We are a start-up that places crop-care machines with greenhouse growers.
We need a driverless, battery-electric crop spraying robot that straddles one bed of leafy greens, with its wheels in the furrows on both sides.

1. Build 50 a year. The first five must be working with growers within one season, and we expect to alter details after that.
2. Furrow centres are 1,370 mm apart. Furrow floors are about 150 mm wide, wet and soft. Beds are up to 900 mm wide.
3. Canopy tops stand 450 to 650 mm above the furrow floor. Spray from 500 mm above them; nothing may brush the crop.
4. Carry 100 L of spray and keep it mixed. Cover at least 5.4 m at a pass and 4,000 m² from one fill, at 1.1 m/s or faster.
5. Work two hours on a charge.
6. Packed for moving, it must fit a door 1.8 m wide and a bay 3.3 m long. It must pass under heating pipes at 1.6 m, also while spraying.
7. Turn at the headland on a centre-line radius of 2 m.
8. Climb a 15% ramp with a full tank, and hold there without power. A dead machine must be free to push, without tools.
9. Keep all four wheels on the ground where one furrow floor dips 40 mm.
10. Weigh no more than 320 kg empty.
11. Survive fertiliser, pesticide, mud and daily hosing down, indoors and out.
12. An operator commands it by radio. It must stop if the signal is lost, and have a stop button at the front and at the rear.
13. Growers' staff must be able to drain and rinse the tank after each job, and reach the pump and electrics with hand tools.

The designer's answer:

## What the bed and the mud ask for

I budget 240 kg for the empty machine, but the sized pieces add up nearer 275 kg, so I carry 275 kg through the loads. With 100 L aboard that is 375 kg, or 920 N on each wheel. I use three load cases: a 2 g bump (1.84 kN on a wheel), a sideways push of half the standing load (0.46 kN at the tread), and drive torque.

In soft furrows I allow a rolling resistance of 0.12 of the weight, 0.44 kN. A 15% ramp adds 0.55 kN, so the wheels must push about 1.0 kN together.

## Standing over the crop

A tube frame lies at 1,130 mm, on four legs. The wheels are 650 mm across and only 68 mm wide, with solid lugged tyres, so they run inside the furrow. The narrowest place between the legs is 1,024 mm, at the brake levers, or 997 mm while these are released.

Each leg is a 40 mm square column held by two bent 33.7 x 4 mm pipes, which slide into the tubes of an axle bridge. The wheel stands 330 mm outside the bridge's mouth, so its standing load puts 304 N m on two pipes: 61 MPa at a section modulus of 2,490 mm³ each. A 2 g bump doubles that. The side push adds 0.46 kN x 1.03 m, which makes 156 MPa in all at the mouth. Stainless 304 yields at about 210 MPa. Drive torque, the bolt holes and the welds' fatigue are not in that sum and have to be worked out.

## Steering without steering motors

Skid steering would put that side push on every leg through each turn and tear up the furrow. Four steered legs would need four more drives. Instead, each axle bridge turns on a slewing ring at its middle, and the difference between its two wheel speeds steers it.

At 20° on both bridges the turning radius is 590 / tan 20° = 1.62 m. About 90 mm then remains between the inner tyres; much more lock would bring them together. A rubber-sleeved post meets the frame's bearers at each end of the travel.

A bridge that turns freely would swing whenever one wheel lost grip, so a friction brake holds it: 2 faces x 0.4 x 2,250 N x 130 mm = 234 N m. One wheel at rated torque gives 323 N x 685 mm = 221 N m, only 6% less, so the linings' real friction decides whether the brake holds. Two wheels working against each other give 442 N m and can turn the bridge.

The wheels have no springs. The tank stands on eight rubber mounts, so the frame can twist beneath it and let the wheels follow the ground.

## Motors above the mud

A motor in the wheel would sit 325 mm above the furrow floor, in mud and spray. I put it on top of the leg, from 881 mm up, and run a hexagon shaft down the column to a bevel pair.

The motor's 1.6 N m passes through a 20:1 planetary reducer and a 4:1 bevel. At 82% efficiency that gives 105 N m at the wheel and 37.5 rpm, or 1.28 m/s. Four wheels push 1.29 kN. The shaft's upper end slides in the reducer, so small weld errors in the leg do not load the bearings.

In the gearbox a 6206 beside the wheel and a 6004 behind the gear carry the axle. The side push loads the 6206 with about 3.2 kN.

A spring-applied 2 N m brake on each motor holds 160 N m at the wheel, 1.97 kN for all four. A latching hand lever releases it.

## A flat tank under the pipes

A plain box of 450 x 600 mm would have to be 460 mm deep for 125 L, and its top alone would stand above 1.6 m. So the tank is 190 mm high and T-shaped in plan. Its narrow front leaves shelves on both sides for pump and controls, and the battery goes behind it.

The shell holds 125 L, so 100 L stands about 150 mm deep. Two baffles break the surge and stiffen the floor over four of the feet. A sump with a drain cock empties it.

Twelve tips use 9.5 L/min of the pump's 15. The rest returns through six jets along the tank floor to keep the spray mixed.

## A boom that tilts and folds

Folded upright, a wing reaching 2.45 m past its pivot would stand about 3.6 m high. The wings therefore fold back along the body.

A parallelogram lift would keep the spray upright, but needs four links and their pins. I use one carrier on two hinges, tilted by one actuator. It swings from 30° up to 29° down and puts the tips 850 to 1,300 mm above the furrow floor. The price is spray that leans about 15° at the lowest working height and 11° at the highest.

Carrier and wings weigh about 19 kg with liquid, and ask for at most 75 N m at the lowest end. There the actuator has its shortest lever, 80 mm, and 1,500 N gives 120 N m. The controller lets the carrier tilt only when both wings are open.

The fold actuators work on a lever of at least 66 mm, which gives 98 N m, or 40 N at the wing's tip.

## Power and leads through a turning joint

The 48 V, 50 Ah battery holds 2.4 kWh. At an average of 980 W, two hours take 1.96 kWh. The motor drivers ride on the bridges, so only supply and data leads cross each swivel. They pass through the slewing ring's bore by a way 27 mm clear, enough for their 26 mm plugs. Both stop buttons and the radio's fail-safe relay lie in one loop, which drops the contactor and sets the wheel brakes.

On the left hood, the front button would sit about 0.65 m behind the open boom. So it hangs on a 3 mm plate under the middle of the carrier's bar, below the boom's foremost hoses and about 0.1 m behind them. Its back is open to spray and hosing there, and IP66 holds only for its face, so it must be bought with a potted back and a moulded-on lead. Its lead crosses the carrier's hinge beside the left arm. A break there stops the machine, but a short between its two cores would bypass the button, so the operator must try it before each day's work. That is not enough: the button needs a second, monitored circuit.

## Fifty a year, with changes to come

Press tools and moulds would freeze details that growers will soon change. Frame, legs, tank and boom are sawn tube and laser-cut stainless sheet, bent and TIG welded in jigs. This asks for straight cuts, few bend radii and access for the torch. Wheel centres are painted mild steel.

The gearbox case and cover are sand-cast A356, 200 of each a year. They need draft, one core each and stock on the machined faces. Axles are turned and ground from 42CrMo4. Motors, reducers, gears, slewing rings, actuators, pump and electrics are bought, except the controller's board.

## Building and servicing it

Gearboxes go under the legs, motors on top, and the legs slide into the bridges. The equipped frame is set on the bridges, then come the battery, tank, carrier and wings, and last the boom's hoses and the leads. Three hinged hoods open over pump, controls and battery. The side hoods open only with the wings ajar; a hand key winds the actuators if power is lost.

## Check against the brief

- **Volume and first units:** the main special tools are casting patterns and jigs for drilling and welding. The delivery date is to be tested against suppliers' lead times, and 50 a year against the hours in the jigs.
- **Furrows and bed:** met for size, 1,370 mm track, 68 mm tyres in 150 mm furrows and 1,024 mm between the legs over 900 mm beds. How deep the tyres sink in soft floors is to be tested.
- **Spray height:** met, 850 to 1,300 mm against 950 to 1,150 mm. The bridges' lowest bolts clear the ground by 994 mm.
- **Spraying:** met by calculation, 100 L, 6.0 m, 1.28 m/s and about 4,800 m² a fill, against 5.4 m, 1.1 m/s and 4,000 m². Mixing is to be tested.
- **Two hours:** met at 980 W with a new battery, 1.96 of 2.4 kWh; the real draw in mud is to be tested.
- **Door, bay and pipes:** met, 1,469 mm wide and 2,910 mm long folded, 1,396 mm high, against 1,800, 3,300 and 1,600 mm. The raised boom reaches about 1,475 mm.
- **Turning:** met by geometry, 1.62 m against 2 m; steering against the bridges' brakes in soft mud is to be tested.
- **Ramp:** met, 1.29 kN against 1.0 kN to climb straight, 1.97 kN against 0.55 kN to hold. The brake levers need no tool; the effort to push a dead machine through mud is to be tested.
- **40 mm dip:** to be tested; I estimate about 45 mm with an empty tank, which is little margin.
- **Mass:** about 275 kg against 320 kg, to be weighed.
- **Wet and chemicals:** stainless structure and sealed electrics, except the front button's back, which has yet to be potted, and the motors, actuators, pump, valves and battery, whose sealing has yet to be specified; to be tested by hosing and with the growers' chemicals.
- **Radio and stops:** met for a lost signal, which opens the stop loop, and for the button on the rear panel; the one under the carrier's bar doesn't meet the need until its circuit is monitored. The front button's reach is to be tested with the boom open and folded, when the pipes stand about 0.4 m ahead of it on both sides; so is its lead's life at the carrier's hinge.
- **Draining and access:** access met; the tank's floor is flat, so how well it drains and rinses is to be tested.

Weak spots remain. One wheel at its motor's 200 N m peak could overcome a bridge's brake, and the same torque could bring the leg pipes near yield. So a locked limit in each motor driver holds its wheel to the rated 105 N m, set on a bench by the torque measured at the wheel. This still climbs the ramp straight but gives up the peak's reserve for deep mud. One wheel so held stays only 6% under what the bridge's brake should bear, and wet linings may let it slip sooner, so their grip must be measured wet and the spring set to suit. Bolt holes weaken the leg pipes further in, so they get strain gauges first. Turning one bridge against its brake then leaves 0.95 kN of push, too little to steer up the ramp with a full tank, so until the bridges get brakes that release for steering, the operator must line the machine up at the foot and back it down to correct its course; the pipes' margin under the wheel brakes' 160 N m has to be worked out. The drivers' limit doesn't bind those brakes: if one wheel of a bridge slips during a stop, the other can give 492 N x 685 mm = 337 N m and swing the bridge against its 234 N m brake. So the wheel brakes must be weakened to under 111 N m at the wheel, of which the ramp needs about 45 N m, and stops must be tried with one wheel on slick mud and nobody near. The wings have no breakaway, and a post will bend one, so a breakaway has to be designed at each pivot. Nothing senses obstacles; the operator must watch. That is too little to protect people, so sealed person detectors, facing both ways and covering the open boom's 6 m, must open the stop loop. Their range has to be worked out from the stopping distance in mud, and spray mist may cause false stops.

The need to protect people near the machine is missed until then. The model that follows doesn't have these detectors yet, nor the front button's potted back and second circuit, the weaker wheel brakes, the releasing bridge brakes or the wings' breakaways, and all hold up its release.

design.py (build123d, millimetres) builds the pieces and their assembly, and ends with product, the parts list, where each made piece names the folder of its shop programs. Its other words: bodies: what moves as one, the first standing still; joins: how the copies of a body hold; joints: a tree, each at 0 in the pose drawn; stops: copies that meet at the end of a range; loops: pins that close a linkage; couples: gears, screws, belts and cables; rolls: how it runs on the floor; cables: drawn only; order: each copy with the way it comes from, and how far; show: about six seconds of the product at work; along: threaded on before the wire is fixed; carries: the load of its use; yearly: how many are made in a year; spec: the ratings, loads, sizes and flows of such a product; drives: what moves each axis; tools: tool points with their payload. Part 1 of 6:

FILE: design.py
"""Greenhouse boom sprayer: two swivelling axle bridges on four driven legs, a stainless tank, and a tilting carrier with two folding wings."""
from math import acos, atan, cos, hypot, pi, radians, sin, sqrt, tan

from build123d import *


SIDES = (1, -1)  # right (+x), left; the carrier is at the front (-y)
LOW = (Align.CENTER, Align.CENTER, Align.MIN)
HIGH = (Align.CENTER, Align.CENTER, Align.MAX)
PITCH = {3: 0.5, 4: 0.7, 5: 0.8, 6: 1.0, 8: 1.25, 10: 1.5}  # ISO 261 coarse
CLEAR = {3: 3.4, 4: 4.5, 5: 5.5, 6: 6.6, 8: 9.0, 10: 11.0}  # ISO 273 medium
TAP_DRILL = {4: 3.3, 5: 4.2, 6: 5.0, 8: 6.8, 10: 8.5}
EDGE = 0.5  # lead-in chamfer

# Stance
WHEEL_R, AXLE_Y, LEG_X, WHEEL_OUT = 325, 590, 585, 100
STEER = 20

# Tube sections: size, wall, corner radius
FRAME_TUBE, CARRIER_TUBE, BOOM_TUBE, HEAVY_TUBE, TIE_TUBE, SMALL_TUBE = (30, 3, 4), (30, 2, 3), (30, 1.5, 2.5), (40, 3, 4), (40, 2, 3), (25, 1.5, 2.5)
RAIL_TUBE, BRIDGE_TUBE = (30, 2, 3), (40, 2.5, 3.5)
TUBE = FRAME_TUBE[0]
TUBE_CAP = (28, 1.5, 2)  # size, thickness, corner radius: welded on the ends of the 30 mm tubes

# Main frame
FRAME_Z, FRAME_W, FRAME_L = 1130, 850, 1490
FRAME_TOP, FRAME_UNDER = FRAME_Z + TUBE / 2, FRAME_Z - TUBE / 2
RAIL_X, END_BAR_Y = (FRAME_W - TUBE) / 2, (FRAME_L - TUBE) / 2
CROSS_BAR_Y, BEARER_X = 330, 100
BEARER_H = 50  # two deep bearers run from end to end, and take the drives' torque from one swivel to the other
BEARER_GAP = 2 * BEARER_X - TUBE
FRAME_SLEEVE, ARM_SLEEVE = (14, 2.5), (10, 1.5)  # diameter, wall: welded through the tubes under screws and dressed flush
STUB_L, LIFT_POST_L, CORNER_POST_L = 70, 203, 70

# Bridges
BRIDGE_Z, BRIDGE_W, BRIDGE_HALF = 1030, 710, 190
BRIDGE_BOLTS_X = (290, 240)
SOCKET_COLLAR, SLEEVE_WAY = (48, 6, 6), (19, 36, 1)  # size, thickness, corner radius: welded on each mouth of a bridge; the way in it for the brace's sleeves
BRACE_SADDLE = (80, 36, 4)  # under both bolts' heads, it takes their pull out to the tube's side walls
BRIDGE_TOP = BRIDGE_Z + BRIDGE_TUBE[0] / 2
END_TIE_X = (BRIDGE_W - TIE_TUBE[0]) / 2
MID_TIE_X = 120
DECK, SWIVEL_PLATE = (230, 200, 10), (BEARER_GAP, 170, 10)
DECK_R, SWIVEL_PLATE_R, DECK_WINDOW_D, DECK_WINDOW_PITCH = 15, 3, 26, (174, 152)
RECESS, RECESS_PLAY = 1.5, 0.1  # milled seats that centre the slewing ring and its spacer
RING_OD, RING_MID, RING_ID, RING_H, RING_STEP = 190, 140, 90, 30, 2
RING_OUTER_PCD, RING_INNER_PCD, RING_SCREWS = 168, 110, 6
RING_Z = BRIDGE_TOP + DECK[2] - RECESS
SWIVEL_PLATE_Z = FRAME_UNDER - SWIVEL_PLATE[2]
SPACER_TOP = SWIVEL_PLATE_Z + RECESS
SPACER_OD, SPACER_BORE, SPACER_H, SPACER_SPIGOT = 130, 86, SPACER_TOP - RING_Z - RING_H, (RING_ID - RECESS_PLAY, 3)
STOP_D, STOP_BORE, STOP_TOP, STOP_BUFFER = 30, 20, 1140, (40, 25)  # a post on each bridge that meets the bearers
# A friction brake holds each bridge: 2 faces x 0.4 x 2250 N x 130 mm = 234 N m, over the 221 N m of one wheel alone at rated torque
BRAKE_R, QUADRANT, QUADRANT_Y, QUADRANT_SLOT = 130, (2 * BEARER_X, 62, 3), -127, 15
LINING, PRESSURE_PLATE_T, SPRING_SEAT = (50, 12.5, 3), 5, (26, 3)  # outside, bore, thickness
BRAKE_SPRING, BRAKE_SPRING_FREE = (25, 12.5, 19), 25  # ISO 10243, 375 N/mm: outside, bore, fitted length
BRAKE_STEM_D, BRAKE_FOOT_D, BRAKE_SHANK, BRAKE_THREAD = 22, 18, (12, 27), (10, 24)  # diameter, length
THREAD_RELIEF, DECK_TONGUE_W = (7.7, 3), 44  # DIN 76 B for M10
QUADRANT_Z = FRAME_TOP - BEARER_H - QUADRANT[2]
BRAKE_SEAT_Z, PRESSURE_PLATE_Z = QUADRANT_Z - LINING[2], QUADRANT_Z + QUADRANT[2] + LINING[2]
SPRING_SEAT_Z = PRESSURE_PLATE_Z + PRESSURE_PLATE_T + BRAKE_SPRING[2]
SENSOR_D, SENSOR_H, MAGNET_H, SENSOR_SCREWS, SENSOR_THREAD = 22, 30, 16, [(7, 0), (-7, 0)], 11
WAY_R, WAY_W, WAY_ANGLE, GROMMET_LIP = 27, 29, 55, 1  # cable way through the swivel: 27 clear, for an M23 plug
DRIVER, DRIVER_PLATE, DRIVER_PLUG_L = (70, 160, 36), (74, 170, 3), 40
DRIVER_SCREWS = ((28, 70), (-28, -70))
LEAD_D = 9
LEAD_PLUG, LEAD_THREAD, SOCKET_L = (26, 70), (23, 9), 15  # M23 x 1 hybrid connectors: the plug's and the thread's diameter and length
PLUG_NOSE, PLUG_KEY, SUPPLY_CODE, MOTOR_CODE = (18, 9), (3, 2), (0, 120), (0, 200)  # the angles of the keys in each socket, so that neither plug enters the other's
SUPPLY_SOCKET_Y, SOCKET_Z, MOTOR_LANE_Y = -30, 15, -158

# Legs, measured from where the axle meets the column's axis
CASE_TOP, COLUMN_TOP = 104, 480
FLANGE_W, FLANGE_T, FLANGE_R, FLANGE_HOLES, PILOT_D = 70, 8, 6, 54, 32
COLUMN_L = COLUMN_TOP - CASE_TOP - 2 * FLANGE_T
BRACE_D, BRACE_WALL, BRACE_BEND, BRACE_LEAN, BRACE_REACH, BRACE_INSET = 33.7, 4, 70, 22, 365, 20  # DN25 pipe
BRACE_LEAD_IN, BRACE_SLEEVE = 1.5, (18, 3.5)  # the pipe has 1.3 of play in the bridge's tube; the bolt's sleeve: diameter, wall
SOCKET_BORE, SOCKET_DROP = BRIDGE_TUBE[0] - 2 * BRIDGE_TUBE[1], 0.4  # the collar's round way lies this far under the tube's middle
BRACE_Z = BRIDGE_TOP - BRIDGE_TUBE[1] - BRACE_D / 2 - WHEEL_R  # clamped against the top wall of the bridge's tube
BRACE_BUSH, BRACE_BUSH_HOLE = (18, 5), 19
BRACE_RUN_OUT = 45
BRACE_HOLES_X = [x - LEG_X for x in BRIDGE_BOLTS_X]
LEG_TIE_X = -100

# Hub gearbox: z outboard along the axle, y up the column
CASE_R, CASE_IN_R, CASE_JOINT, CASE_BACK, CASE_BOSS_R = 75, 65, 32, -50, 27
NECK_R, NECK_CORE_D, NECK_FLANGE_T, NECK_BEAD_Y = 29, 42, 12, 80
NECK_RIB_X, NECK_RIB_Y, NECK_RIB_W = 17, 36, 6
LUG_PCD, LUG_R, LUGS, LUG_BACK, LUG_THREAD = 164, 9, 5, 6, 15
DRAFT, BLEND = 2, 2
SPIGOT_D, SPIGOT_L, COVER_T, COVER_END, COVER_BOSS_R = 136, 7, 8, 68, 38
O_RING, O_GROOVE = (132, 2), (132.9, 2.6)  # bore and cord; root and width
CARRIER_O_RING, CARRIER_GROOVE, CARRIER_GROOVE_Z = (44, 1.5), (44.6, 2), 4
OIL_PLUG_AT, OIL_BOSS_TOP = (55, -5), 50  # the oil stands over the lowest balls of both axle bearings
B6004, B7204, B6206, B6202 = (20, 42, 12), (20, 47, 14), (30, 62, 16), (15, 35, 11)  # ISO 15
SEAT_FIT, AXLE_FLOAT = 0.012, 0.2  # the inner rings turn and are tight, on k5; the outer rings slide into H7 seats, with end float
INNER_BEARING_Z, OUTER_BEARING_Z, PINION_BEARING_Z = -43, 40, 68
RELIEF_D, RELIEF_H, COVER_SHOULDER_D = 34, 2, 54
AXLE_SEAL, INPUT_SEAL, SEAL_GRIP = (30, 47, 7), (18, 28, 6), 0.2  # DIN 3760
SEAL_SHOULDER_D, SEAL_SHOULDER_Z, SEAL_LEAD_IN = 40, COVER_END - 2, (1, 30)  # the axle seal goes in from inside, over a lead-in (length, angle), up to a shoulder that keeps mud off it
SEAL_TRACK_D, TRACK_LEAD_IN = AXLE_SEAL[0] - 0.1, 1.5  # within the seal's h11, and clear of the bearing that passes over it
PINION_NUT, NUT_ROOM = (26, 32, 6), (34, 6.5)  # DIN 981 KM4, M20 x 1: face, outside, height
PINION_SHIM, MESH_SHIM = (20, 28, 0.5), (30, 42, 1)  # DIN 988, chosen at assembly to set the tooth contact and the backlash
MODULE, PINION_TEETH, CROWN_TEETH, TOOTH_FACE, TOOTH_SHIFT, BACKLASH = 3, 10, 40, 18, 0.4, 0.3
CROWN_Z, CROWN_L, AXLE_COLLAR = -4, 40, (38, 6)
COLLAR_FACE = CROWN_Z - MESH_SHIM[2]
AXLE_WAIST_D, WHEEL_SEAT_D = 25, 25
KEY_W, KEY_H, KEY_DEPTH, HUB_KEY_DEPTH, CROWN_KEY_L, WHEEL_KEY_L = 8, 7, 4, 3.3, 36, 50  # DIN 6885 A
SHIM_OD = 38
HEX_AF, HEX_PLAY, SLEEVE_D, SLEEVE_L, SLEEVE_Z = 16, 0.2, 28, 40, 116
SHAFT_Z, SHAFT_L = SLEEVE_Z + SLEEVE_L / 2, 364
SLEEVE_PIN_D, SLEEVE_PIN_Z = 4, (10, 30)  # ISO 8752
SEAL_CARRIER_Z = PINION_BEARING_Z + 2 * B7204[2]
PILOT_L, CARRIER_PILOT_L, PILOT_SPIGOT_D = 4, 7.5, PILOT_D - 0.2  # the play takes up what welding does to the flange's bore

# Wheels: z outboard from the middle plane
RIM_R, RIM_T, RIM_W = 234, 3, 64
RIM_RIB, RIB_PLAY = (20, 5), 0.1  # flat bar on edge inside the rubber, which makes the rim a T-section
HUB_AF, HUB_D, HUB_IN, HUB_OUT, HUB_HEX_L = 50, 46, -30, 38, 34
SPOKE_D, SPOKE_WALL, SPOKE_ANGLES = 28, 2, (30, 150, 270)
SPOKE_L = sqrt(RIM_R**2 - (SPOKE_D / 2) ** 2) - HUB_AF / 2
GUSSET_T, GUSSET_FROM, GUSSET_TO, GUSSET_WAIST = 4, 32, 85, 46
TYRE_W, TYRE_BEAD_R, TYRE_CROWN_R, TYRE_LUGS = 68, 268, 305, 18
AXLE_END = WHEEL_OUT + HUB_OUT - 1
AXLE_THREAD = 22
WHEEL_WASHER = (36, 6)

# Gear motor, on the leg's heights
COLLAR_FLANGE_Z, RING_GEAR_Z, MOTOR_Z, CAP_Z, CAP_TOP = 515, 528, 556, 634, 692
COLLAR_R, RING_GEAR_R, MOTOR_R, CAP_R, MOTOR_RIBS = 60, 52, 65, 68, 48
TIE_SCREW_R, CAP_SCREW_Z, MOTOR_TOP, MOTOR_LEAD = 55, 643, 650, (-44, 0)
CAP_NOTCH = (12, 12)  # over each tie screw's rib: width, height
STATOR_R, STATOR_Z, STATOR_L, ROTOR_R = 55, 580, 40, 33.5
MOTOR_BEARING_Z, BRAKE_H, SUN_Z = (558, 636), 26, 541
RELEASE_ANGLE, RELEASE_Z, RELEASE_TURN = 160, 667, 90  # the brake's freewheel lever, on the cap's inboard side
RELEASE_BOSS, RELEASE_END, RELEASE_HEX, RELEASE_THREAD, RELEASE_HUB_D, RELEASE_LEVER = (16, 48), 64, (8, 5), 12, 12, (40, 5)  # diameter and reach; flats and depth; length and thickness
REDUCTION = 20

# Tank and hoods
TANK_Z, TANK_H, TANK_T, TANK_BEND = 1165, 190, 1.5, 2
TANK_TOP = TANK_Z + TANK_H
TANK_FRONT, TANK_STEP, TANK_REAR, TANK_NARROW, TANK_WIDE = -740, -215, 385, 225, 365
WALL_H = TANK_H - 2 * TANK_T
FILLER_Y, FILLER_D, FILLER_WALL, FILLER_H, LID_D = -595, 150, 2, 12, 160
FILLER_BORE, FILLER_FLANGE_T, FILLER_PCD, FILLER_SCREWS, GASKET_T, GASKET_FITTED = 116, 4, 138, 6, 2, 1.6
SUMP_AT, SUMP_D, SUMP_WALL, SUMP_H, DRAIN_BORE = (0, -120), 100, 2, 45, 15
SUMP_FLOOR_Z = TANK_Z - SUMP_H - TANK_T
FOOT, FOOT_END, FOOT_X_NARROW, FOOT_X_WIDE = (40, 70, 5), 15, 205, 345  # a plate that reaches under a side wall and a cross wall or baffle
MOUNT_D, MOUNT_H, MOUNT_STUD, MOUNT_THREAD, TANK_WASHER = 30, TANK_Z - FOOT[2] - FRAME_TOP, 4.5, 8, (20, 3)  # rubber mounts let the frame twist under the tank
FEET = [(s * x, y) for x, y in ((FOOT_X_NARROW, -END_BAR_Y), (FOOT_X_NARROW, -CROSS_BAR_Y), (FOOT_X_WIDE, 0), (FOOT_X_WIDE, CROSS_BAR_Y)) for s in SIDES]
BAFFLE_NOTCH, BAFFLE_RELIEF, BAFFLE_HOLE, BAFFLE_ARCH, BAFFLE_PITCH, BAFFLE_Y = 35, 8, 80, 70, 135, (-CROSS_BAR_Y, 0)
OUTLET_BARB, SMALL_BARB = (19, 15, 26), (8, 6, 24)  # outside, bore, length
OUTLET_AT, RETURN_AT = (-245, 14), (-530, 130)  # y, and height over the floor
SUCTION_PIPE, AGITATOR_PIPE = (18, 1.5, 36), (12, 1, 30)  # diameter, wall, bend radius
DIP_KNEE_X, DIP_GAP, OUTLET_LEG = 140, 9, 46
AGITATOR_X, AGITATOR_RISE, JET_D, JET_Y = -BAFFLE_PITCH, 16, 2.5, (-430, -165, 200)  # a pair of jets in each bay
SIGHT_AT, SIGHT_RISE, SIGHT_Y, SIGHT_DROP = (26, -690), 7, -757, 10
SUCTION_HOSE, SMALL_HOSE, SIGHT_HOSE = (25, 19, 150), (12, 8, 50), (12, 8, 20)  # outside, bore, bend radius
HOSE_ON, HOSE_CLIP_W = 20, 7
HOOD_T, HOOD_BEND, HOOD_GAP, HOOD_FLANGE = 1, 1.5, 2, 20
SIDE_HOOD = (228, TANK_STEP - TANK_FRONT - HOOD_GAP, 90)  # depth from its hinge, length, shoulder radius
REAR_HOOD = (483, 2 * TANK_WIDE, 160)
PULL, PULL_CUT, PULL_Z = (124, 42), (112, 32), 45
KNUCKLE_D, KNUCKLE_L, LEAF_T, SIDE_HINGE_L, REAR_HINGE_L = 5, 20, 0.9, 500, 700
LATCH_Z, LATCH_PIVOT, LATCH_RISE, LATCH_PEG, LATCH_OPEN = 13, -30, 7, 22, 60
BUFFER_D, TRIM = 20, (5, 10, 2)  # edge trim: width, height, floor

# Trays and what stands on them
TRAY_T, TRAY_X, TRAY_Y, TRAY_LIP = 1.5, (232, 420), (-735, -320), 15
TRAY_TOP = FRAME_TOP + TRAY_T
PUMP_AT, PUMP_SCREWS = (295, -615), [(x, y) for x in (-30, 30) for y in (-60, 30)]
STRAINER_AT, STRAINER_SCREWS, SUCTION_Z = (325, -415), [(0, -30), (0, 30)], 34
VALVES_AT, VALVE_SCREWS = (376, -605), [(0, -60), (0, 60)]
BOX_AT, BOX, BOX_WALL, BOX_LID = (-325, -565), (140, 200, 62), 3, 8
BOX_SCREWS, LID_SCREWS = [(x, y) for x in (-36, 36) for y in (-88, 88)], [(x, y) for x in (-62, 62) for y in (-92, 92)]
GLAND_X, GLAND_Z = (-48, -24, 0, 24, 48), 22
BOARD, BOARD_HOLES, BOARD_RISE = (124, 140, 2.0), [(x, y) for x in (-36, 36) for y in (-52, 52)], 10
CONVERTER_AT, CONVERTER_SCREWS = (-378, -370), [(-10, -25), (25, 10)]
JUNCTION_AT = (-254, -400)
BATTERY_TRAY_Y, BATTERY_TRAY_W, PANEL_W, PANEL_H, TRAY_TAPER_Y = (335 + TUBE, 868), 500, 460, 57, 856
PANEL_BOX_W, PANEL_BOX_Y = 444, (750, BATTERY_TRAY_Y[1] - 2 * TRAY_T)  # shuts in the backs of the switches
PANEL_BOX_SCREWS = [(side * 238, y) for side in SIDES for y in (775, 840)]
TRAY_WINDOW_AT, TRAY_WINDOW = (0, AXLE_Y - 50), (130, 230)  # over the rear swivel's screws and its brake
TRAY_WAY, TRAY_WAYS = (76, 44), [(0, 690, 0), (195, 797, 90), (-195, 797, 90)]  # holes for cables: x, y, turn
BATTERY_AT, BATTERY = (0, 535), (440, 256, 175)
BATTERY_SCREWS = [(x, y) for x in (-190, 190) for y in (-100, 100)]
FUSE_AT, CONTACTOR_AT, BUS_AT, GEAR_SCREWS = (125, 795), (40, 795), (-80, 795), [(0, -28), (0, 28)]
PANEL_X, PANEL_DROP, PANEL_HOLE = (-120, -50, 20, 100), 29, 22  # IEC 60947-5-1 mounting holes
PANEL_CUT = PANEL_HOLE + 0.3
ISOLATOR, ISOLATOR_FLANGE, ISOLATOR_SCREWS = (46, 46, 40), (76, 24, 8), [(side * 30, 0) for side in SIDES]  # the switch's body and flange, behind the panel
ISOLATOR_STUDS, ISOLATOR_STUD_L, ISOLATOR_NECK_L, ISOLATOR_KEYWAY = [(0, side * 12.5) for side in SIDES], 18, 18, (10, 14)  # M8 studs
LUG_BOOT, LUG_REACH, LUG_RISE = (21, 21), 36, 7.5  # over a 16 mm2 ring lug and its nut: diameter and height; where the lead leaves it
PANEL_CUTS = [(x, PANEL_CUT) for x in PANEL_X] + [(PANEL_X[3] + x, CLEAR[5]) for x, _ in ISOLATOR_SCREWS]

# Carrier: measured from its hinge, tilted as it stands
HINGE_Y, CARRIER_TILT, ARM_X, ARM_TAIL = -850, 3, 315, 15
CARRIER_REACH, CARRIER_W, CARRIER_CROSS_Y = 415, 850, -295
STOP_PLATE, STOP_DROP = (50, 68, 3), 40  # carries the front stop button: width, height, thickness; the button's depth under the bar's middle
CLEVIS_T = 3
PIN_D = 12
HINGE_CLEVIS = (32.6, TUBE, -HINGE_Y - FRAME_L / 2 - STUB_L)  # inside, width, back to pin
ACTUATOR_CLEVIS = (22, 25, 30)
HINGE_SLEEVE_D, HINGE_BUSH, WING_BUSH = 20, (12, 14, 10, 20, 0.9), (20, 23, 16, 30, 1.5)  # bore, outside, length, flange, its thickness
PIN_PLAY, PIN_HEAD, END_FLOAT, BUSH_GRIP = 0.05, 3, 0.8, 0.06
E_CLIP = (10, 20, 1.2)  # DIN 6799: groove, outside, thickness
LIFT_PIN_Z = 1297

# Wings: measured from the pivot, folded along +y
WING_X, WING_Z, WING_ROOT, WING_L = 480, 20, -42, 1135
BRACKET_T, BRACKET_NOSE, BRACKET_TAIL, BRACKET_EAR = 8, 26, 130, 19
WING_SLEEVE_D, WING_SLEEVE_L = 35, 36
WING_SLEEVE_TOP = WING_Z - TUBE / 2 - WING_BUSH[4]
WING_PIN_END = WING_SLEEVE_TOP - WING_SLEEVE_L - WING_BUSH[4] - END_FLOAT
WING_PIN_THREAD, WING_WASHER = 18, (30, 3)
FOLD_STUD, FOLD_STUD_D, FOLD_Z, FOLD_POST_L = (-70, 70), 20, -3, 25
PIPE_X, PIPE_D, PIPE_WALL, PIPE_FROM, PIPE_L = 45, 20, 1.2, -430, 2880
NOZZLE_PITCH, NOZZLES, NOZZLE_HOLE = 500, 6, 7
NOZZLE_FIRST = NOZZLE_PITCH / 2 - WING_X  # the open boom keeps its pitch across the middle
NOZZLE_Y = [NOZZLE_FIRST + k * NOZZLE_PITCH for k in range(NOZZLES)]
CLAMP_Y, CLAMP_T, CLAMP_R, CLAMP_SLIT, CLAMP_BOLT_X, CLAMP_TONGUE = (-30, 993), 12, 14, 7, 25, 10
FINGER_Y, FINGER = 475, (66, 10, 3)
SPREADER_W, SPREADER_H, SPREADER_WEB, SPREADER_T, WIRE_HOLE = 146, 88, 7, 6, 5
STAY_Y, STAY_EYE_Z, STAY_EYE_T = NOZZLE_Y[-1] + 45, 20, 4
LOOP_TIE_Y, TIE_W, TIE_T = -56, 4.8, 1.2  # cable ties
REST_Y, REST_BAR, REST_FOOT_X = -170, (40, 4), RAIL_X - 8  # an angle on each rail, behind the hood, with the buffer that a folded wing is drawn against
WING_BUFFER, WING_BUFFER_STUD, WING_BUFFER_SQUEEZE = (30, 15), 16, 0.3
REST_X = WING_X - TUBE / 2 - WING_BUFFER[1] + WING_BUFFER_SQUEEZE
REST_RISE = round(WING_Z - TUBE / 2 + (REST_Y - HINGE_Y) * tan(radians(CARRIER_TILT)))
REST_H = REST_RISE + WING_BUFFER[0] / 2 + 2
ARM_TIES = ((-110, -90), (-280, 0))  # y, and turn: hose and lead lie beside the arm where the legs swing under it, and below it further out

# Linear actuator: x from its base pin, motor on the +y side
RETRACTED, STROKE, ROD_D, ACTUATOR_TUBE_END = 265, 150, 20, 244
LIFT_STROKE = 125  # run right out, it leaves the carrier clear of a front leg at full lock
FOLD_RESERVE = 10  # the spare stroke lies at the folded end, where a buffer stops the wing; the actuator's own end stops it open, with the pipe clear of the carrier's bar
FOLD_OFFSET = -FOLD_STUD[0] - TUBE / 2 - ACTUATOR_CLEVIS[2]
FOLD_BASE_Y = FOLD_STUD[1] + sqrt((RETRACTED + FOLD_RESERVE) ** 2 - FOLD_OFFSET**2)

# The harness runs in clips, this far off the tubes, in these lanes
CLIP_RISE, DRIVER_LANES, ENCODER_LANE, CAN_LANE, STOP_LANE, SUPPLY_LANE = 6, (-230, -242), -277, -308, -320, -385
TRAY_CLIP_Y, TRAY_TRIM_L = (400, 640), 40  # the front drivers' leads come on to the battery tray over a trim, and are clipped beside the battery
TRAY_LANE, WINDOW_Y = sum(DRIVER_LANES) / 2, TRAY_WAYS[0][1] + 4
ENCODER_CROSSING_Y = WINDOW_Y + 10  # a clip holds the rear angle sensor's lead clear of the tray's edge
FOLD_LEAD_DROP = 105  # each fold actuator's lead hangs in a loop under the carrier, and is still slack when the wing is open


# ---------------------------------------------------------------- sketches and features that several pieces share


def tube_section(size, wall, corner, height=None):
    with BuildSketch() as section:
        RectangleRounded(size, height or size, corner)
        RectangleRounded(size - 2 * wall, (height or size) - 2 * wall, corner - wall, mode=Mode.SUBTRACT)
    return section.sketch


def ring_section(outside, bore):
    with BuildSketch() as section:
        Circle(outside / 2)
        Circle(bore / 2, mode=Mode.SUBTRACT)
    return section.sketch


def half_section(points):
    """(radius, z) corners, to be revolved about Z."""
    with BuildSketch(Plane.XZ) as section:
        with BuildLine():
            Polyline(*points, close=True)
        make_face()
    return section.sketch


def stepped_section(steps, bore=0, start=0, edge=EDGE):
    """(diameter, length) steps along Z, with a chamfer at both ends and at the mouths of the bore."""
    outside, z = [], start
    for d, length in steps:
        outside += [(d / 2, z), (d / 2, z + length)]
        z += length
    (r0, _), (r1, _) = outside[0], outside[-1]
    outside = [(r0 - edge, start), (r0, start + edge), *outside[1:-1], (r1, z - edge), (r1 - edge, z)]
    r = bore / 2
    inside = [(r + edge, z), (r, z - edge), (r, start + edge), (r + edge, start)] if bore else [(0, z), (0, start)]
    return half_section(outside + inside)


def tapped_depth(d, thread):
    """How deep the tap drill goes at full diameter."""
    return thread + 3 * PITCH[d]


def tapped_hole(d, thread):
    """A blind thread below z = 0, with the tap drill's run-on and point."""
    r, depth = TAP_DRILL[d] / 2, tapped_depth(d, thread)
    with BuildPart() as hole:
        revolve(half_section([(0, 0), (d / 2, 0), (d / 2, -thread), (r, -thread), (r, -depth), (0, -depth - r / tan(radians(59)))]), Axis.Z)
    return hole.part


def washer(size, screw):
    with BuildPart() as disc:
        extrude(ring_section(size[0], CLEAR[screw]), size[1])
    return disc.part


def polar(radius, angle):
    return radius * cos(radians(angle)), radius * sin(radians(angle))


def on_circle(pcd, count, start=0):
    return [polar(pcd / 2, start + 360 * k / count) for k in range(count)]


def moved(at, points):
    return [(at[0] + x, at[1] + y) for x, y in points]


FLANGE_SCREWS = [(x * FLANGE_HOLES / 2, y * FLANGE_HOLES / 2) for x in SIDES for y in SIDES]
LUG_SCREWS, RING_LID_SCREWS = on_circle(LUG_PCD, LUGS, 270), on_circle(FILLER_PCD, FILLER_SCREWS, 30)
OUTER_RING_SCREWS, INNER_RING_SCREWS = on_circle(RING_OUTER_PCD, RING_SCREWS, 30), on_circle(RING_INNER_PCD, RING_SCREWS, 30)


# ---------------------------------------------------------------- main frame


def make_frame_rail():
    with BuildPart() as rail:
        extrude(Plane.XZ * tube_section(*RAIL_TUBE), FRAME_L / 2 - TUBE, both=True)
    return rail.part


def make_frame_end_bar():
    with BuildPart() as bar:
        extrude(Plane.YZ * tube_section(*FRAME_TUBE), FRAME_W / 2, both=True)
        with GridLocations(2 * FOOT_X_NARROW, 0, 2, 1):
            Hole(FRAME_SLEEVE[0] / 2)
    return bar.part


def make_frame_cross_bar():  # from a bearer out to the rail
    with BuildPart() as bar:
        extrude(Plane.YZ.offset(BEARER_X + TUBE / 2) * tube_section(*RAIL_TUBE), RAIL_X - BEARER_X - TUBE)
        with Locations((FOOT_X_NARROW, 0), (FOOT_X_WIDE, 0)):
            Hole(FRAME_SLEEVE[0] / 2)
    return bar.part


def make_frame_middle_bar():  # between the bearers
    with BuildPart() as bar:
        extrude(Plane.YZ * tube_section(*RAIL_TUBE), BEARER_GAP / 2, both=True)
    return bar.part


def crush_sleeve(d, wall, length=TUBE):
    with BuildPart() as sleeve:
        extrude(ring_section(d, d - 2 * wall), length / 2, both=True)
    return sleeve.part


def make_frame_sleeve():
    return crush_sleeve(*FRAME_SLEEVE)


def make_arm_sleeve():
    return crush_sleeve(*ARM_SLEEVE)


def make_swivel_bearer():
    with BuildPart() as bearer:
        extrude(Plane.XZ * tube_section(*FRAME_TUBE, BEARER_H), FRAME_L / 2 - TUBE, both=True)
    return bearer.part


def make_hinge_stub():
    with BuildPart() as stub:
        extrude(Plane.XZ * tube_section(*FRAME_TUBE), STUB_L)
    return stub.part


def make_lift_post():
    with BuildPart() as post:
        extrude(tube_section(*FRAME_TUBE), LIFT_POST_L)
    return post.part


def make_tube_cap():
    size, thickness, corner = TUBE_CAP
    with BuildPart() as cap:
        with BuildSketch():
            RectangleRounded(size, size, corner)
        extrude(amount=thickness)
    return cap.part


def make_corner_post():
    with BuildPart() as post:
        extrude(tube_section(*SMALL_TUBE), CORNER_POST_L)
    return post.part


def arc_way(angle, grow):
    with BuildSketch() as slot:
        SlotArc(CenterArc((0, 0), WAY_R, 90 - angle, 2 * angle, mode=Mode.PRIVATE), WAY_W + 2 * grow)
    return slot.sketch


def plate_way(grow=0):
    return arc_way(WAY_ANGLE, grow)


def deck_way(grow=0):
    return arc_way(WAY_ANGLE + STEER, grow)


def tray_way(grow=0):
    with BuildSketch() as slot:
        RectangleRounded(TRAY_WAY[0] + 2 * grow, TRAY_WAY[1] + 2 * grow, 12 + grow)
    return slot.sketch


def swivel_plate_blank():
    with BuildSketch() as blank:
        RectangleRounded(*SWIVEL_PLATE[:2], SWIVEL_PLATE_R)
        add(plate_way(), mode=Mode.SUBTRACT)
    return blank.sketch


def make_swivel_plate():
    with BuildPart() as plate:
        with BuildSketch():
            add(swivel_plate_blank())
            with Locations(*INNER_RING_SCREWS):
                Circle(CLEAR[8] / 2, mode=Mode.SUBTRACT)
            with Locations(*SENSOR_SCREWS):
                Circle(CLEAR[4] / 2, mode=Mode.SUBTRACT)
        extrude(amount=SWIVEL_PLATE[2])
        Cylinder((SPACER_OD + RECESS_PLAY) / 2, RECESS, align=LOW, mode=Mode.SUBTRACT)
    return plate.part


def make_swivel_spacer():
    with BuildPart() as spacer:
        revolve(stepped_section([SPACER_SPIGOT, (SPACER_OD, SPACER_H)], SPACER_BORE, -SPACER_SPIGOT[1]), Axis.Z)
        with Locations(*INNER_RING_SCREWS):
            Hole(CLEAR[8] / 2)
    return spacer.part


def make_brake_quadrant():  # welded under both bearers; the post meets neither end of its slot
    swing = STEER + 3
    with BuildPart() as quadrant:
        with BuildSketch():
            with Locations((0, QUADRANT_Y)):
                RectangleRounded(*QUADRANT[:2], 3)
            SlotArc(CenterArc((0, 0), BRAKE_R, 270 - swing, 2 * swing, mode=Mode.PRIVATE), QUADRANT_SLOT, mode=Mode.SUBTRACT)
        extrude(amount=QUADRANT[2])
    return quadrant.part


def make_brake_post():  # welded into the deck's tongue; z = 0 is the seat of the lower friction washer
    foot, (thread_d, thread_l) = BRIDGE_TOP - BRAKE_SEAT_Z, BRAKE_THREAD
    steps = [(BRAKE_FOOT_D, DECK[2]), (BRAKE_STEM_D, -foot - DECK[2] - PRESSURE_PLATE_T), (LINING[0], PRESSURE_PLATE_T), BRAKE_SHANK, THREAD_RELIEF, (thread_d, thread_l - THREAD_RELIEF[1])]
    with BuildPart() as post:
        revolve(stepped_section(steps, start=foot, edge=1), Axis.Z)
    return post.part


def make_pressure_plate():
    return ring(LINING[0], BRAKE_SHANK[0] + 0.3, PRESSURE_PLATE_T)


def make_spring_seat():  # the lock nut over it sets the brake, and takes up wear
    return washer(SPRING_SEAT, BRAKE_THREAD[0])


def clevis(inside, width, reach):
    """A U on the plane z = 0, its pin along x at the height reach."""
    half, t = inside / 2, CLEVIS_T
    with BuildPart() as fork:
        with BuildSketch(Plane.XZ) as section:
            Rectangle(inside + 2 * t, reach + width / 2, align=(Align.CENTER, Align.MIN))
            fillet(section.vertices().group_by(Axis.Y)[0], 2 * t)
            with Locations((0, t)):
                Rectangle(inside, reach + width, align=(Align.CENTER, Align.MIN), mode=Mode.SUBTRACT)
            fillet([v for v in section.vertices() if abs(v.Y - t) < 1e-6], t)
        extrude(amount=width / 2, both=True)
        with BuildSketch(Plane.YZ):
            Rectangle(width, reach, align=(Align.CENTER, Align.MIN))
            with Locations((0, reach)):
                Circle(width / 2)
                Circle(PIN_D / 2, mode=Mode.SUBTRACT)
        extrude(amount=half + t, both=True, mode=Mode.INTERSECT)
    return fork.part


def make_hinge_clevis():
    return clevis(*HINGE_CLEVIS)


def make_actuator_clevis():
    return clevis(*ACTUATOR_CLEVIS)


CLIP_END = [(E_CLIP[0], E_CLIP[2] + 0.05), (PIN_D - PIN_PLAY, 3)]  # a pin's grooved end


def clevis_grip(size):
    return size[0] + 2 * CLEVIS_T + END_FLOAT


def clevis_pin(size):
    with BuildPart() as pin:
        revolve(stepped_section([(1.5 * PIN_D, PIN_HEAD), (PIN_D - PIN_PLAY, clevis_grip(size)), *CLIP_END], start=-PIN_HEAD), Axis.Z)
    return pin.part


def make_hinge_pin():
    return clevis_pin(HINGE_CLEVIS)


def make_actuator_pin():
    return clevis_pin(ACTUATOR_CLEVIS)


PUMP_TRAY_HOLES = moved(PUMP_AT, PUMP_SCREWS) + moved(STRAINER_AT, STRAINER_SCREWS) + moved(VALVES_AT, VALVE_SCREWS)
CONTROL_TRAY_HOLES = [(-x, y) for x, y in moved(BOX_AT, BOX_SCREWS) + moved(CONVERTER_AT, CONVERTER_SCREWS) + moved(JUNCTION_AT, GEAR_SCREWS)]
SWITCHGEAR_HOLES = [hole for at in (FUSE_AT, CONTACTOR_AT, BUS_AT) for hole in moved(at, GEAR_SCREWS)]
TRAY_MIDDLE = (sum(TRAY_X) / 2, sum(TRAY_Y) / 2)


def side_tray(side, holes):
    """A shelf beside the tank, stiffened by a lip along its inner edge."""
    width, length, t = TRAY_X[1] - TRAY_X[0], TRAY_Y[1] - TRAY_Y[0], TRAY_T
    with BuildPart() as tray:
        with BuildSketch(Plane.XZ):
            with BuildLine():
                FilletPolyline((side * width / 2, t / 2), (side * (t - width) / 2, t / 2), (side * (t - width) / 2, TRAY_LIP), radius=1.5 * t)
            trace(line_width=t)
        extrude(amount=length / 2, both=True)
        with Locations(*[(side * (x - TRAY_MIDDLE[0]), y - TRAY_MIDDLE[1]) for x, y in holes]):
            Hole(CLEAR[5] / 2)
    return tray.part


def make_pump_tray():
    return side_tray(1, PUMP_TRAY_HOLES)


def make_control_tray():
    return side_tray(-1, CONTROL_TRAY_HOLES)


def battery_tray_plan(rear):
    """The tray seen from above, from its front edge to y = rear."""
    front, wide, narrow = BATTERY_TRAY_Y[0], BATTERY_TRAY_W / 2, PANEL_W / 2
    half = [(wide, front), (wide, TRAY_TAPER_Y), (narrow, TRAY_TAPER_Y + 4), (narrow, rear)]
    with BuildSketch() as plan:
        Polygon(*half, *[(-x, y) for x, y in reversed(half)], align=None)
        with Locations(TRAY_WINDOW_AT):
            RectangleRounded(*TRAY_WINDOW, 20, mode=Mode.SUBTRACT)
        with Locations(*[Location((x, y), turn) for x, y, turn in TRAY_WAYS]):
            add(tray_way(), mode=Mode.SUBTRACT)
        with Locations(*moved(BATTERY_AT, BATTERY_SCREWS)):
            Circle(CLEAR[8] / 2, mode=Mode.SUBTRACT)
        with Locations(*SWITCHGEAR_HOLES, *PANEL_BOX_SCREWS):
            Circle(CLEAR[5] / 2, mode=Mode.SUBTRACT)
    return plan.sketch


def make_battery_tray():  # its rear edge is folded down as the switch panel
    rear, t = BATTERY_TRAY_Y[1], TRAY_T
    with BuildPart() as tray:
        extrude(battery_tray_plan(rear - 2 * t), t)
        with BuildSketch(Plane.YZ):
            with BuildLine():
                FilletPolyline((rear - 4 * t, t / 2), (rear - t / 2, t / 2), (rear - t / 2, -PANEL_H), radius=1.5 * t)
            trace(line_width=t)
        extrude(amount=PANEL_W / 2, both=True)
        for x, d in PANEL_CUTS:
            with Locations(Plane.XZ.offset(-rear)), Locations((x, -PANEL_DROP)):
                Cylinder(d / 2, 2 * t, align=LOW, mode=Mode.SUBTRACT)
    return tray.part


def panel_box_line():
    """Corners of the middle of the box's sheet, a hat that hangs from z = 0."""
    h = HOOD_T / 2
    half = [(BATTERY_TRAY_W / 2, -h), (PANEL_BOX_W / 2 - h, -h), (PANEL_BOX_W / 2 - h, h - PANEL_H)]
    return [(-x, z) for x, z in half] + half[::-1]


def make_panel_box():
    with BuildPart() as box:
        with BuildSketch(Plane.XZ.offset(-PANEL_BOX_Y[1])):
            with BuildLine():
                FilletPolyline(*panel_box_line(), radius=HOOD_BEND + HOOD_T / 2)
            trace(line_width=HOOD_T)
        extrude(amount=PANEL_BOX_Y[1] - PANEL_BOX_Y[0], dir=(0, -1, 0))
        with Locations(*PANEL_BOX_SCREWS):
            Hole(CLEAR[5] / 2)
    return box.part


def make_panel_box_end():
    with BuildPart() as end:
        with BuildSketch() as plate:
            Rectangle(PANEL_BOX_W, PANEL_H, align=(Align.CENTER, Align.MAX))
            fillet(plate.vertices().group_by(Axis.Y)[0], HOOD_BEND + HOOD_T)
        extrude(amount=HOOD_T)
    return end.part


# ---------------------------------------------------------------- bridges and legs


def make_outer_bridge_tube():
    with BuildPart() as tube:
        extrude(Plane.YZ * tube_section(*BRIDGE_TUBE), BRIDGE_W / 2, both=True)
        with Locations(*[(side * x, 0) for side in SIDES for x in BRIDGE_BOLTS_X]):
            Hole(CLEAR[10] / 2)
            Cylinder(BRACE_BUSH_HOLE / 2, BRIDGE_TUBE[0], align=HIGH, mode=Mode.SUBTRACT)
    return tube.part


def make_inner_bridge_tube():
    with BuildPart() as tube:
        add(make_outer_bridge_tube())
        Hole(STOP_D / 2)
    return tube.part


def make_stop_post():  # welded through both walls of the inner bridge tube
    with BuildPart() as post:
        revolve(stepped_section([(STOP_D - 0.2, STOP_TOP - BRIDGE_TOP + BRIDGE_TUBE[0])]), Axis.Z)
        Hole(STOP_BORE / 2, STOP_TOP)
    return post.part


def make_brace_sleeve():  # welded through the brace, so that the bolt cannot crush it
    return crush_sleeve(*BRACE_SLEEVE, BRACE_D)


def make_brace_bush():  # the nut presses it on the brace's sleeve, and that on the bridge tube's top wall
    return washer(BRACE_BUSH, 10)


def make_socket_collar():  # the brace slides in with play, and its bolts draw it up into a seat of its own radius
    size, thickness, corner = SOCKET_COLLAR
    with BuildPart() as collar:
        with BuildSketch():
            RectangleRounded(size, size, corner)
            with Locations((0, (SOCKET_BORE - BRACE_D) / 2)):
                Circle(BRACE_D / 2, mode=Mode.SUBTRACT)
            with Locations((0, -SOCKET_DROP)):
                Circle(SOCKET_BORE / 2, mode=Mode.SUBTRACT)
            RectangleRounded(*SLEEVE_WAY, mode=Mode.SUBTRACT)
        extrude(amount=thickness)
    return collar.part


def make_brace_saddle():
    with BuildPart() as saddle:
        with BuildSketch():
            RectangleRounded(*BRACE_SADDLE[:2], 5)
            with GridLocations(BRIDGE_BOLTS_X[0] - BRIDGE_BOLTS_X[1], 0, 2, 1):
                Circle(CLEAR[10] / 2, mode=Mode.SUBTRACT)
        extrude(amount=BRACE_SADDLE[2])
    return saddle.part


def make_bridge_tie():
    with BuildPart() as tie:
        extrude(Plane.XZ * tube_section(*TIE_TUBE), BRIDGE_HALF - BRIDGE_TUBE[0] / 2, both=True)
    return tie.part


def deck_blank():
    """With a tongue for the brake's post, and a window in each corner beside the ring."""
    with BuildSketch() as blank:
        RectangleRounded(*DECK[:2], DECK_R)
        SlotCenterPoint((0, -BRAKE_R / 2), (0, -BRAKE_R), DECK_TONGUE_W)
        fillet([v for v in blank.vertices() if abs(abs(v.X) - DECK_TONGUE_W / 2) + abs(v.Y + DECK[1] / 2) < 1e-6], DECK_R)
        with Locations((0, -BRAKE_R)):
            Circle(BRAKE_FOOT_D / 2 + 0.15, mode=Mode.SUBTRACT)
        with GridLocations(*DECK_WINDOW_PITCH, 2, 2):
            Circle(DECK_WINDOW_D / 2, mode=Mode.SUBTRACT)
        add(deck_way(), mode=Mode.SUBTRACT)
    return blank.sketch


def make_bridge_deck():
    with BuildPart() as deck:
        with BuildSketch():
            add(deck_blank())
            with Locations(*OUTER_RING_SCREWS):
                Circle(CLEAR[8] / 2, mode=Mode.SUBTRACT)
            with Locations(*SENSOR_SCREWS):
                Circle(CLEAR[4] / 2, mode=Mode.SUBTRACT)
        extrude(amount=DECK[2])
        with Locations((0, 0, DECK[2])):
            Cylinder((RING_OD + RECESS_PLAY) / 2, RECESS, align=HIGH, mode=Mode.SUBTRACT)
    return deck.part


def make_driver_plate():
    with BuildPart() as plate:
        with BuildSketch():
            RectangleRounded(*DRIVER_PLATE[:2], 5)
            with Locations(*DRIVER_SCREWS):
                Circle(CLEAR[5] / 2, mode=Mode.SUBTRACT)
        extrude(amount=DRIVER_PLATE[2])
    return plate.part


def make_leg_column():
    with BuildPart() as column:
        extrude(tube_section(*HEAVY_TUBE), COLUMN_L)
    return column.part


def make_leg_flange():  # finished as a loose plate; for welding, both are screwed to the spigoted end plates of a jig, which hold them square and in line
    with BuildPart() as flange:
        with BuildSketch():
            RectangleRounded(FLANGE_W, FLANGE_W, FLANGE_R)
            with Locations(*FLANGE_SCREWS):
                Circle(CLEAR[8] / 2, mode=Mode.SUBTRACT)
        extrude(amount=FLANGE_T)
        with Locations((0, 0, FLANGE_T)):
            CounterSinkHole(PILOT_D / 2, PILOT_D / 2 + EDGE, counter_sink_angle=90)
    return flange.part


def brace_path(hand):
    """The brace's inner end, the corner of its bend, and the middle of its mitre."""
    across = BRIDGE_HALF - HEAVY_TUBE[0] / 2
    return Vector(-BRACE_REACH, 0, 0), Vector(-BRACE_INSET, 0, 0), Vector(0, -hand * across, -across / tan(radians(BRACE_LEAN)))


def brace(hand):
    """A pipe that slides into the bridge, bends down, and is mitred against the column."""
    start, corner, mitre = brace_path(hand)
    with BuildPart() as pipe:
        with BuildLine() as path:
            FilletPolyline(start, corner, mitre + (mitre - corner).normalized() * BRACE_RUN_OUT, radius=BRACE_BEND)
        sweep(Plane.YZ.offset(start.X) * ring_section(BRACE_D, BRACE_D - 2 * BRACE_WALL), path.line)
        chamfer(pipe.faces().sort_by(Axis.X)[0].outer_wire().edges(), BRACE_LEAD_IN)
        split(bisect_by=Plane(mitre, z_dir=(0, hand, 0)))
        with Locations(*[(x, 0) for x in BRACE_HOLES_X]):
            Hole(BRACE_SLEEVE[0] / 2)
    return pipe.part


def make_right_brace():
    return brace(1)


def make_left_brace():
    return brace(-1)


def make_leg_tie():
    with BuildPart() as tie:
        extrude(Plane.XZ * tube_section(*SMALL_TUBE), BRIDGE_HALF - 12, both=True)
        with Locations(Plane.YZ), GridLocations(2 * BRIDGE_HALF, 0, 2, 1):
            Hole(BRACE_D / 2)
    return tie.part


# ---------------------------------------------------------------- hub gearbox


def lug_plan():
    with BuildSketch() as plan:
        with PolarLocations(LUG_PCD / 2 - LUG_R, LUGS, 270):
            SlotCenterToCenter(2 * LUG_R, 2 * LUG_R)
    return plan.sketch

def case_body(joint=CASE_JOINT):
    """The hub case's outside without its flange. It parts at z = 0."""
    lean = tan(radians(DRAFT))
    with BuildPart() as rib:  # from the boss up the neck
        with BuildSketch(Plane.YZ):
            Polygon((10, -20), (10, CASE_BACK + 4), (CASE_BOSS_R, CASE_BACK + 4), (NECK_BEAD_Y, -NECK_R - 2), (NECK_BEAD_Y, -20), align=None)
        extrude(amount=5, both=True)
        with BuildSketch(Plane.XY.offset(-19)):
            Rectangle(8, 2 * CASE_TOP)
        extrude(amount=CASE_BACK + 19, taper=DRAFT, mode=Mode.INTERSECT)
    with BuildPart() as body:
        with BuildSketch(Plane.XZ) as section:
            Polygon((0, CASE_BACK), (CASE_BOSS_R - 1, CASE_BACK), (CASE_BOSS_R, -38), (36, -28), (58, -20), (66, -15), (CASE_R - 12 * lean, -12), (CASE_R, 0), (CASE_R - joint * lean, joint), (0, joint), align=None)
            fillet([v for v in section.vertices() if v.X > 1 and v.Y < -1], 4)
        revolve(axis=Axis.Z)
        with BuildSketch():  # the neck, which houses the pinion
            with BuildLine():
                Polyline((0, 0), (NECK_R - 4, 0), (NECK_R, 45), (NECK_R, NECK_BEAD_Y - 7), (NECK_R + 2.5, NECK_BEAD_Y - 1), (NECK_R + 2.5, NECK_BEAD_Y + 1), (NECK_R, NECK_BEAD_Y + 5), (NECK_R, CASE_TOP - NECK_FLANGE_T + 2), (0, CASE_TOP - NECK_FLANGE_T + 2), close=True)
            make_face()
            fillet([v for v in vertices() if abs(v.Y - NECK_BEAD_Y) < 8], BLEND)
        revolve(axis=Axis.Y)
        extrude(lug_plan(), joint, taper=DRAFT)
        extrude(lug_plan(), -LUG_BACK, taper=DRAFT)
        add(rib.part)
        with BuildSketch(Plane.XY.offset(-10)):  # a lower rib on each side of it
            with Locations((0, (NECK_RIB_Y + NECK_BEAD_Y) / 2)), GridLocations(2 * NECK_RIB_X, 0, 2, 1):
                SlotOverall(NECK_BEAD_Y - NECK_RIB_Y + 4, NECK_RIB_W, rotation=90)
        extrude(amount=11 - NECK_R, taper=DRAFT)
    return body.part


def case_room(mouth=CASE_JOINT, top=CASE_TOP):
    """What the core leaves: the crown gear's room and the pinion's way in."""
    floor = INNER_BEARING_Z + B6004[2]
    with BuildPart() as room:
        with BuildSketch(Plane.XZ) as section:
            Polygon((0, INNER_BEARING_Z - RELIEF_H), (RELIEF_D / 2, INNER_BEARING_Z - RELIEF_H), (RELIEF_D / 2, floor), (25, floor), (32, -22), (55, -13), (CASE_IN_R, -3), (CASE_IN_R, mouth), (0, mouth), align=None)
            fillet([v for v in section.vertices() if v.X > 40 and v.Y < 0], 8)
        revolve(axis=Axis.Z)
        with Locations(Plane.ZX.offset(30)):
            Cylinder(NECK_CORE_D / 2, top - 30, align=LOW)
    return room.part


def make_hub_case():
    with BuildPart() as case:
        add(case_body())
        with BuildSketch(Plane.ZX.offset(CASE_TOP)):
            RectangleRounded(FLANGE_W, FLANGE_W, FLANGE_R)
        extrude(amount=-NECK_FLANGE_T)
        add(case_room(), mode=Mode.SUBTRACT)
        with Locations((0, 0, CASE_JOINT)):
            Cylinder(SPIGOT_D / 2, SPIGOT_L + 0.5, align=HIGH, mode=Mode.SUBTRACT)
            Cone(SPIGOT_D / 2, SPIGOT_D / 2 + 1, 1, align=HIGH, mode=Mode.SUBTRACT)
            with Locations(*LUG_SCREWS):
                add(tapped_hole(6, LUG_THREAD), mode=Mode.SUBTRACT)
        with Locations((0, 0, INNER_BEARING_Z - AXLE_FLOAT)):
            Cylinder(B6004[1] / 2, B6004[2] + 3, align=LOW, mode=Mode.SUBTRACT)
        with Locations((0, 0, INNER_BEARING_Z + B6004[2])):
            Cone(B6004[1] / 2, B6004[1] / 2 + EDGE, EDGE, align=HIGH, mode=Mode.SUBTRACT)
        with Locations(Plane.ZX.offset(CASE_TOP)):
            Cylinder(B7204[1] / 2, CASE_TOP - PINION_BEARING_Z, align=HIGH, mode=Mode.SUBTRACT)
            Cone(B7204[1] / 2, B7204[1] / 2 + EDGE, EDGE, align=HIGH, mode=Mode.SUBTRACT)
            with Locations(*FLANGE_SCREWS):
                Cylinder(4, NECK_FLANGE_T, align=HIGH, mode=Mode.SUBTRACT)
    return case.part


COVER_FACE = CASE_JOINT + COVER_T


def cover_body(joint=CASE_JOINT, face=COVER_FACE):
    """The cover's outside above its joint face, where it parts."""
    with BuildPart() as body:
        with BuildSketch(Plane.XZ) as section:
            Polygon((0, joint), (CASE_R - 1.5 + (COVER_FACE - joint) / 16, joint), (CASE_R - 1.5, COVER_FACE), (64, COVER_FACE + 2), (COVER_BOSS_R + 1, 54), (COVER_BOSS_R, COVER_END), (0, COVER_END), align=None)
            fillet([v for v in section.vertices() if 1 < v.X < 70 and v.Y > COVER_FACE], 3)
        revolve(axis=Axis.Z)
        extrude(Plane.XY.offset(joint) * lug_plan(), face - joint, taper=DRAFT)
        with Locations((*OIL_PLUG_AT, COVER_FACE)):
            Cone(10, 9, OIL_BOSS_TOP - COVER_FACE, align=LOW)
    return body.part


def cover_room(mouth=CASE_JOINT - SPIGOT_L):
    """The hollow behind the crown gear, as cast."""
    with BuildPart() as room:
        revolve(half_section([(0, mouth), (62, mouth), (61, CASE_JOINT), (50, OUTER_BEARING_Z - 2), (40, OUTER_BEARING_Z), (0, OUTER_BEARING_Z)]), Axis.Z)
    return room.part


O_RING_Z = CASE_JOINT - SPIGOT_L / 2
SPIGOT_FIT = SPIGOT_D - 0.06
SEAL_MOUTH_Z = OUTER_BEARING_Z + B6206[2] + RELIEF_H


def make_hub_cover():
    with BuildPart() as cover:
        add(cover_body())
        with Locations((0, 0, CASE_JOINT)):
            Cylinder(SPIGOT_FIT / 2, SPIGOT_L, align=HIGH)
        chamfer(cover.edges().group_by(Axis.Z)[0], EDGE)
        extrude(Plane.XY.offset(O_RING_Z) * ring_section(SPIGOT_D + 2, O_GROOVE[0]), O_GROOVE[1] / 2, both=True, mode=Mode.SUBTRACT)
        add(cover_room(), mode=Mode.SUBTRACT)
        with Locations((0, 0, OUTER_BEARING_Z)):
            Cylinder(B6206[1] / 2, B6206[2], align=LOW, mode=Mode.SUBTRACT)
            Cone(B6206[1] / 2 + EDGE, B6206[1] / 2 - 0.1, EDGE + 0.1, align=LOW, mode=Mode.SUBTRACT)
            Cylinder(COVER_SHOULDER_D / 2, B6206[2] + RELIEF_H, align=LOW, mode=Mode.SUBTRACT)
        with Locations((0, 0, SEAL_MOUTH_Z)):
            Cylinder(AXLE_SEAL[1] / 2, SEAL_SHOULDER_Z - SEAL_MOUTH_Z, align=LOW, mode=Mode.SUBTRACT)
            Cone(AXLE_SEAL[1] / 2 + SEAL_LEAD_IN[0] * tan(radians(SEAL_LEAD_IN[1])), AXLE_SEAL[1] / 2, SEAL_LEAD_IN[0], align=LOW, mode=Mode.SUBTRACT)
        Hole(SEAL_SHOULDER_D / 2)
        with Locations(*LUG_SCREWS):
            Hole(CLEAR[6] / 2)
        with Locations(OIL_PLUG_AT):
            Hole(5)
    return cover.part


WHEEL_SEAT_Z = WHEEL_OUT + HUB_IN
AXLE_KEYS = [(B6206[0], CROWN_Z + CROWN_L / 2, CROWN_KEY_L), (WHEEL_SEAT_D, (WHEEL_SEAT_Z + AXLE_END) / 2, WHEEL_KEY_L)]  # seat, middle, length
TRACK_Z = OUTER_BEARING_Z + B6206[2]
JOURNALS = [(B6004[0] + SEAT_FIT, INNER_BEARING_Z, INNER_BEARING_Z + B6004[2]), (B6206[0] + SEAT_FIT, COLLAR_FACE, TRACK_Z), (SEAL_TRACK_D, TRACK_Z, WHEEL_SEAT_Z)]  # ground: diameter, from, to
SLIP = 0.03


def make_axle():
    collar_z = COLLAR_FACE - AXLE_COLLAR[1]
    steps = [(JOURNALS[0][0], B6004[2]), (AXLE_WAIST_D, collar_z - INNER_BEARING_Z - B6004[2]), AXLE_COLLAR, *[(d, end - start) for d, start, end in JOURNALS[1:]], (WHEEL_SEAT_D - SLIP, AXLE_END - WHEEL_SEAT_Z)]
    with BuildPart() as axle:
        revolve(stepped_section(steps, start=INNER_BEARING_Z), Axis.Z)
        track = SEAL_TRACK_D / 2
        revolve(half_section([(track, WHEEL_SEAT_Z - TRACK_LEAD_IN), (track, WHEEL_SEAT_Z), (track - EDGE, WHEEL_SEAT_Z)]), Axis.Z, mode=Mode.SUBTRACT)
        for seat, middle, length in AXLE_KEYS:
            with BuildSketch(Plane.YZ.offset(seat / 2 - KEY_DEPTH)):
                with Locations((0, middle)):
                    SlotOverall(length, KEY_W, rotation=90)
            extrude(amount=KEY_H, mode=Mode.SUBTRACT)
        with Locations((0, 0, AXLE_END)):
            add(tapped_hole(10, AXLE_THREAD), mode=Mode.SUBTRACT)
    return axle.part


def make_crown_shim():  # faced to suit the mesh shim, so that the bearing holds the crown gear against it
    with BuildPart() as shim:
        revolve(stepped_section([(SHIM_OD, OUTER_BEARING_Z - CROWN_Z - CROWN_L)], B6206[0] + 0.2, edge=0.3), Axis.Z)
    return shim.part


SEAL_CARRIER_D, SEAL_CARRIER_BORE, INPUT_SEAL_Z = B7204[1] - 0.04, INPUT_SEAL[0] + 2, CASE_TOP + CARRIER_PILOT_L - INPUT_SEAL[2]


def make_seal_carrier():  # faced flush with the case at assembly, it holds the pinion bearings' outer rings and centres the case on the leg
    with BuildPart() as carrier:
        revolve(stepped_section([(SEAL_CARRIER_D, CASE_TOP - SEAL_CARRIER_Z), (PILOT_SPIGOT_D, CARRIER_PILOT_L)], SEAL_CARRIER_BORE), Axis.Z)
        extrude(Plane.XY.offset(CARRIER_GROOVE_Z) * ring_section(B7204[1], CARRIER_GROOVE[0]), CARRIER_GROOVE[1] / 2, both=True, mode=Mode.SUBTRACT)
        Cylinder(NUT_ROOM[0] / 2, NUT_ROOM[1], align=LOW, mode=Mode.SUBTRACT)
        with Locations((0, 0, INPUT_SEAL_Z - SEAL_CARRIER_Z)):
            Cylinder(INPUT_SEAL[1] / 2, INPUT_SEAL[2], align=LOW, mode=Mode.SUBTRACT)
            with Locations((0, 0, INPUT_SEAL[2])):
                Cone(INPUT_SEAL[1] / 2, INPUT_SEAL[1] / 2 + EDGE, EDGE, align=HIGH, mode=Mode.SUBTRACT)
    return carrier.part


def hexagon(across_flats):
    with BuildSketch() as section:
        RegularPolygon(across_flats / 2, 6, major_radius=False)
    return section.sketch


def make_shaft_sleeve():
    with BuildPart() as sleeve:
        revolve(stepped_section([(SLEEVE_D, SLEEVE_L)], HEX_AF), Axis.Z)
        extrude(hexagon(HEX_AF + HEX_PLAY), SLEEVE_L, mode=Mode.SUBTRACT)
        with Locations(Plane.XZ), Locations(*[(0, z) for z in SLEEVE_PIN_Z]):
            Hole(SLEEVE_PIN_D / 2)
    return sleeve.part


SHAFT_PIN_Z = SLEEVE_Z + SLEEVE_PIN_Z[1] - SHAFT_Z


def make_leg_shaft():  # its upper end floats in the reducer
    with BuildPart() as shaft:
        extrude(hexagon(HEX_AF), SHAFT_L)
        with Locations(Plane.XZ), Locations((0, SHAFT_PIN_Z)):
            Hole(SLEEVE_PIN_D / 2)
    return shaft.part


# ---------------------------------------------------------------- wheel


def make_wheel_hub():
    with BuildPart() as hub:
        revolve(stepped_section([(HUB_D, HUB_OUT - HUB_IN)], WHEEL_SEAT_D, HUB_IN), Axis.Z)
        with BuildSketch():
            add(hexagon(HUB_AF))
            Circle(WHEEL_SEAT_D / 2 + 2, mode=Mode.SUBTRACT)
        extrude(amount=HUB_HEX_L / 2, both=True)
        Box(WHEEL_SEAT_D / 2 + HUB_KEY_DEPTH, KEY_W, 4 * HUB_OUT, align=(Align.MIN, Align.CENTER, Align.CENTER), mode=Mode.SUBTRACT)
    return hub.part


def make_wheel_spoke():
    with BuildPart() as spoke:
        extrude(Plane.YZ * ring_section(SPOKE_D, SPOKE_D - 2 * SPOKE_WALL), SPOKE_L)
    return spoke.part
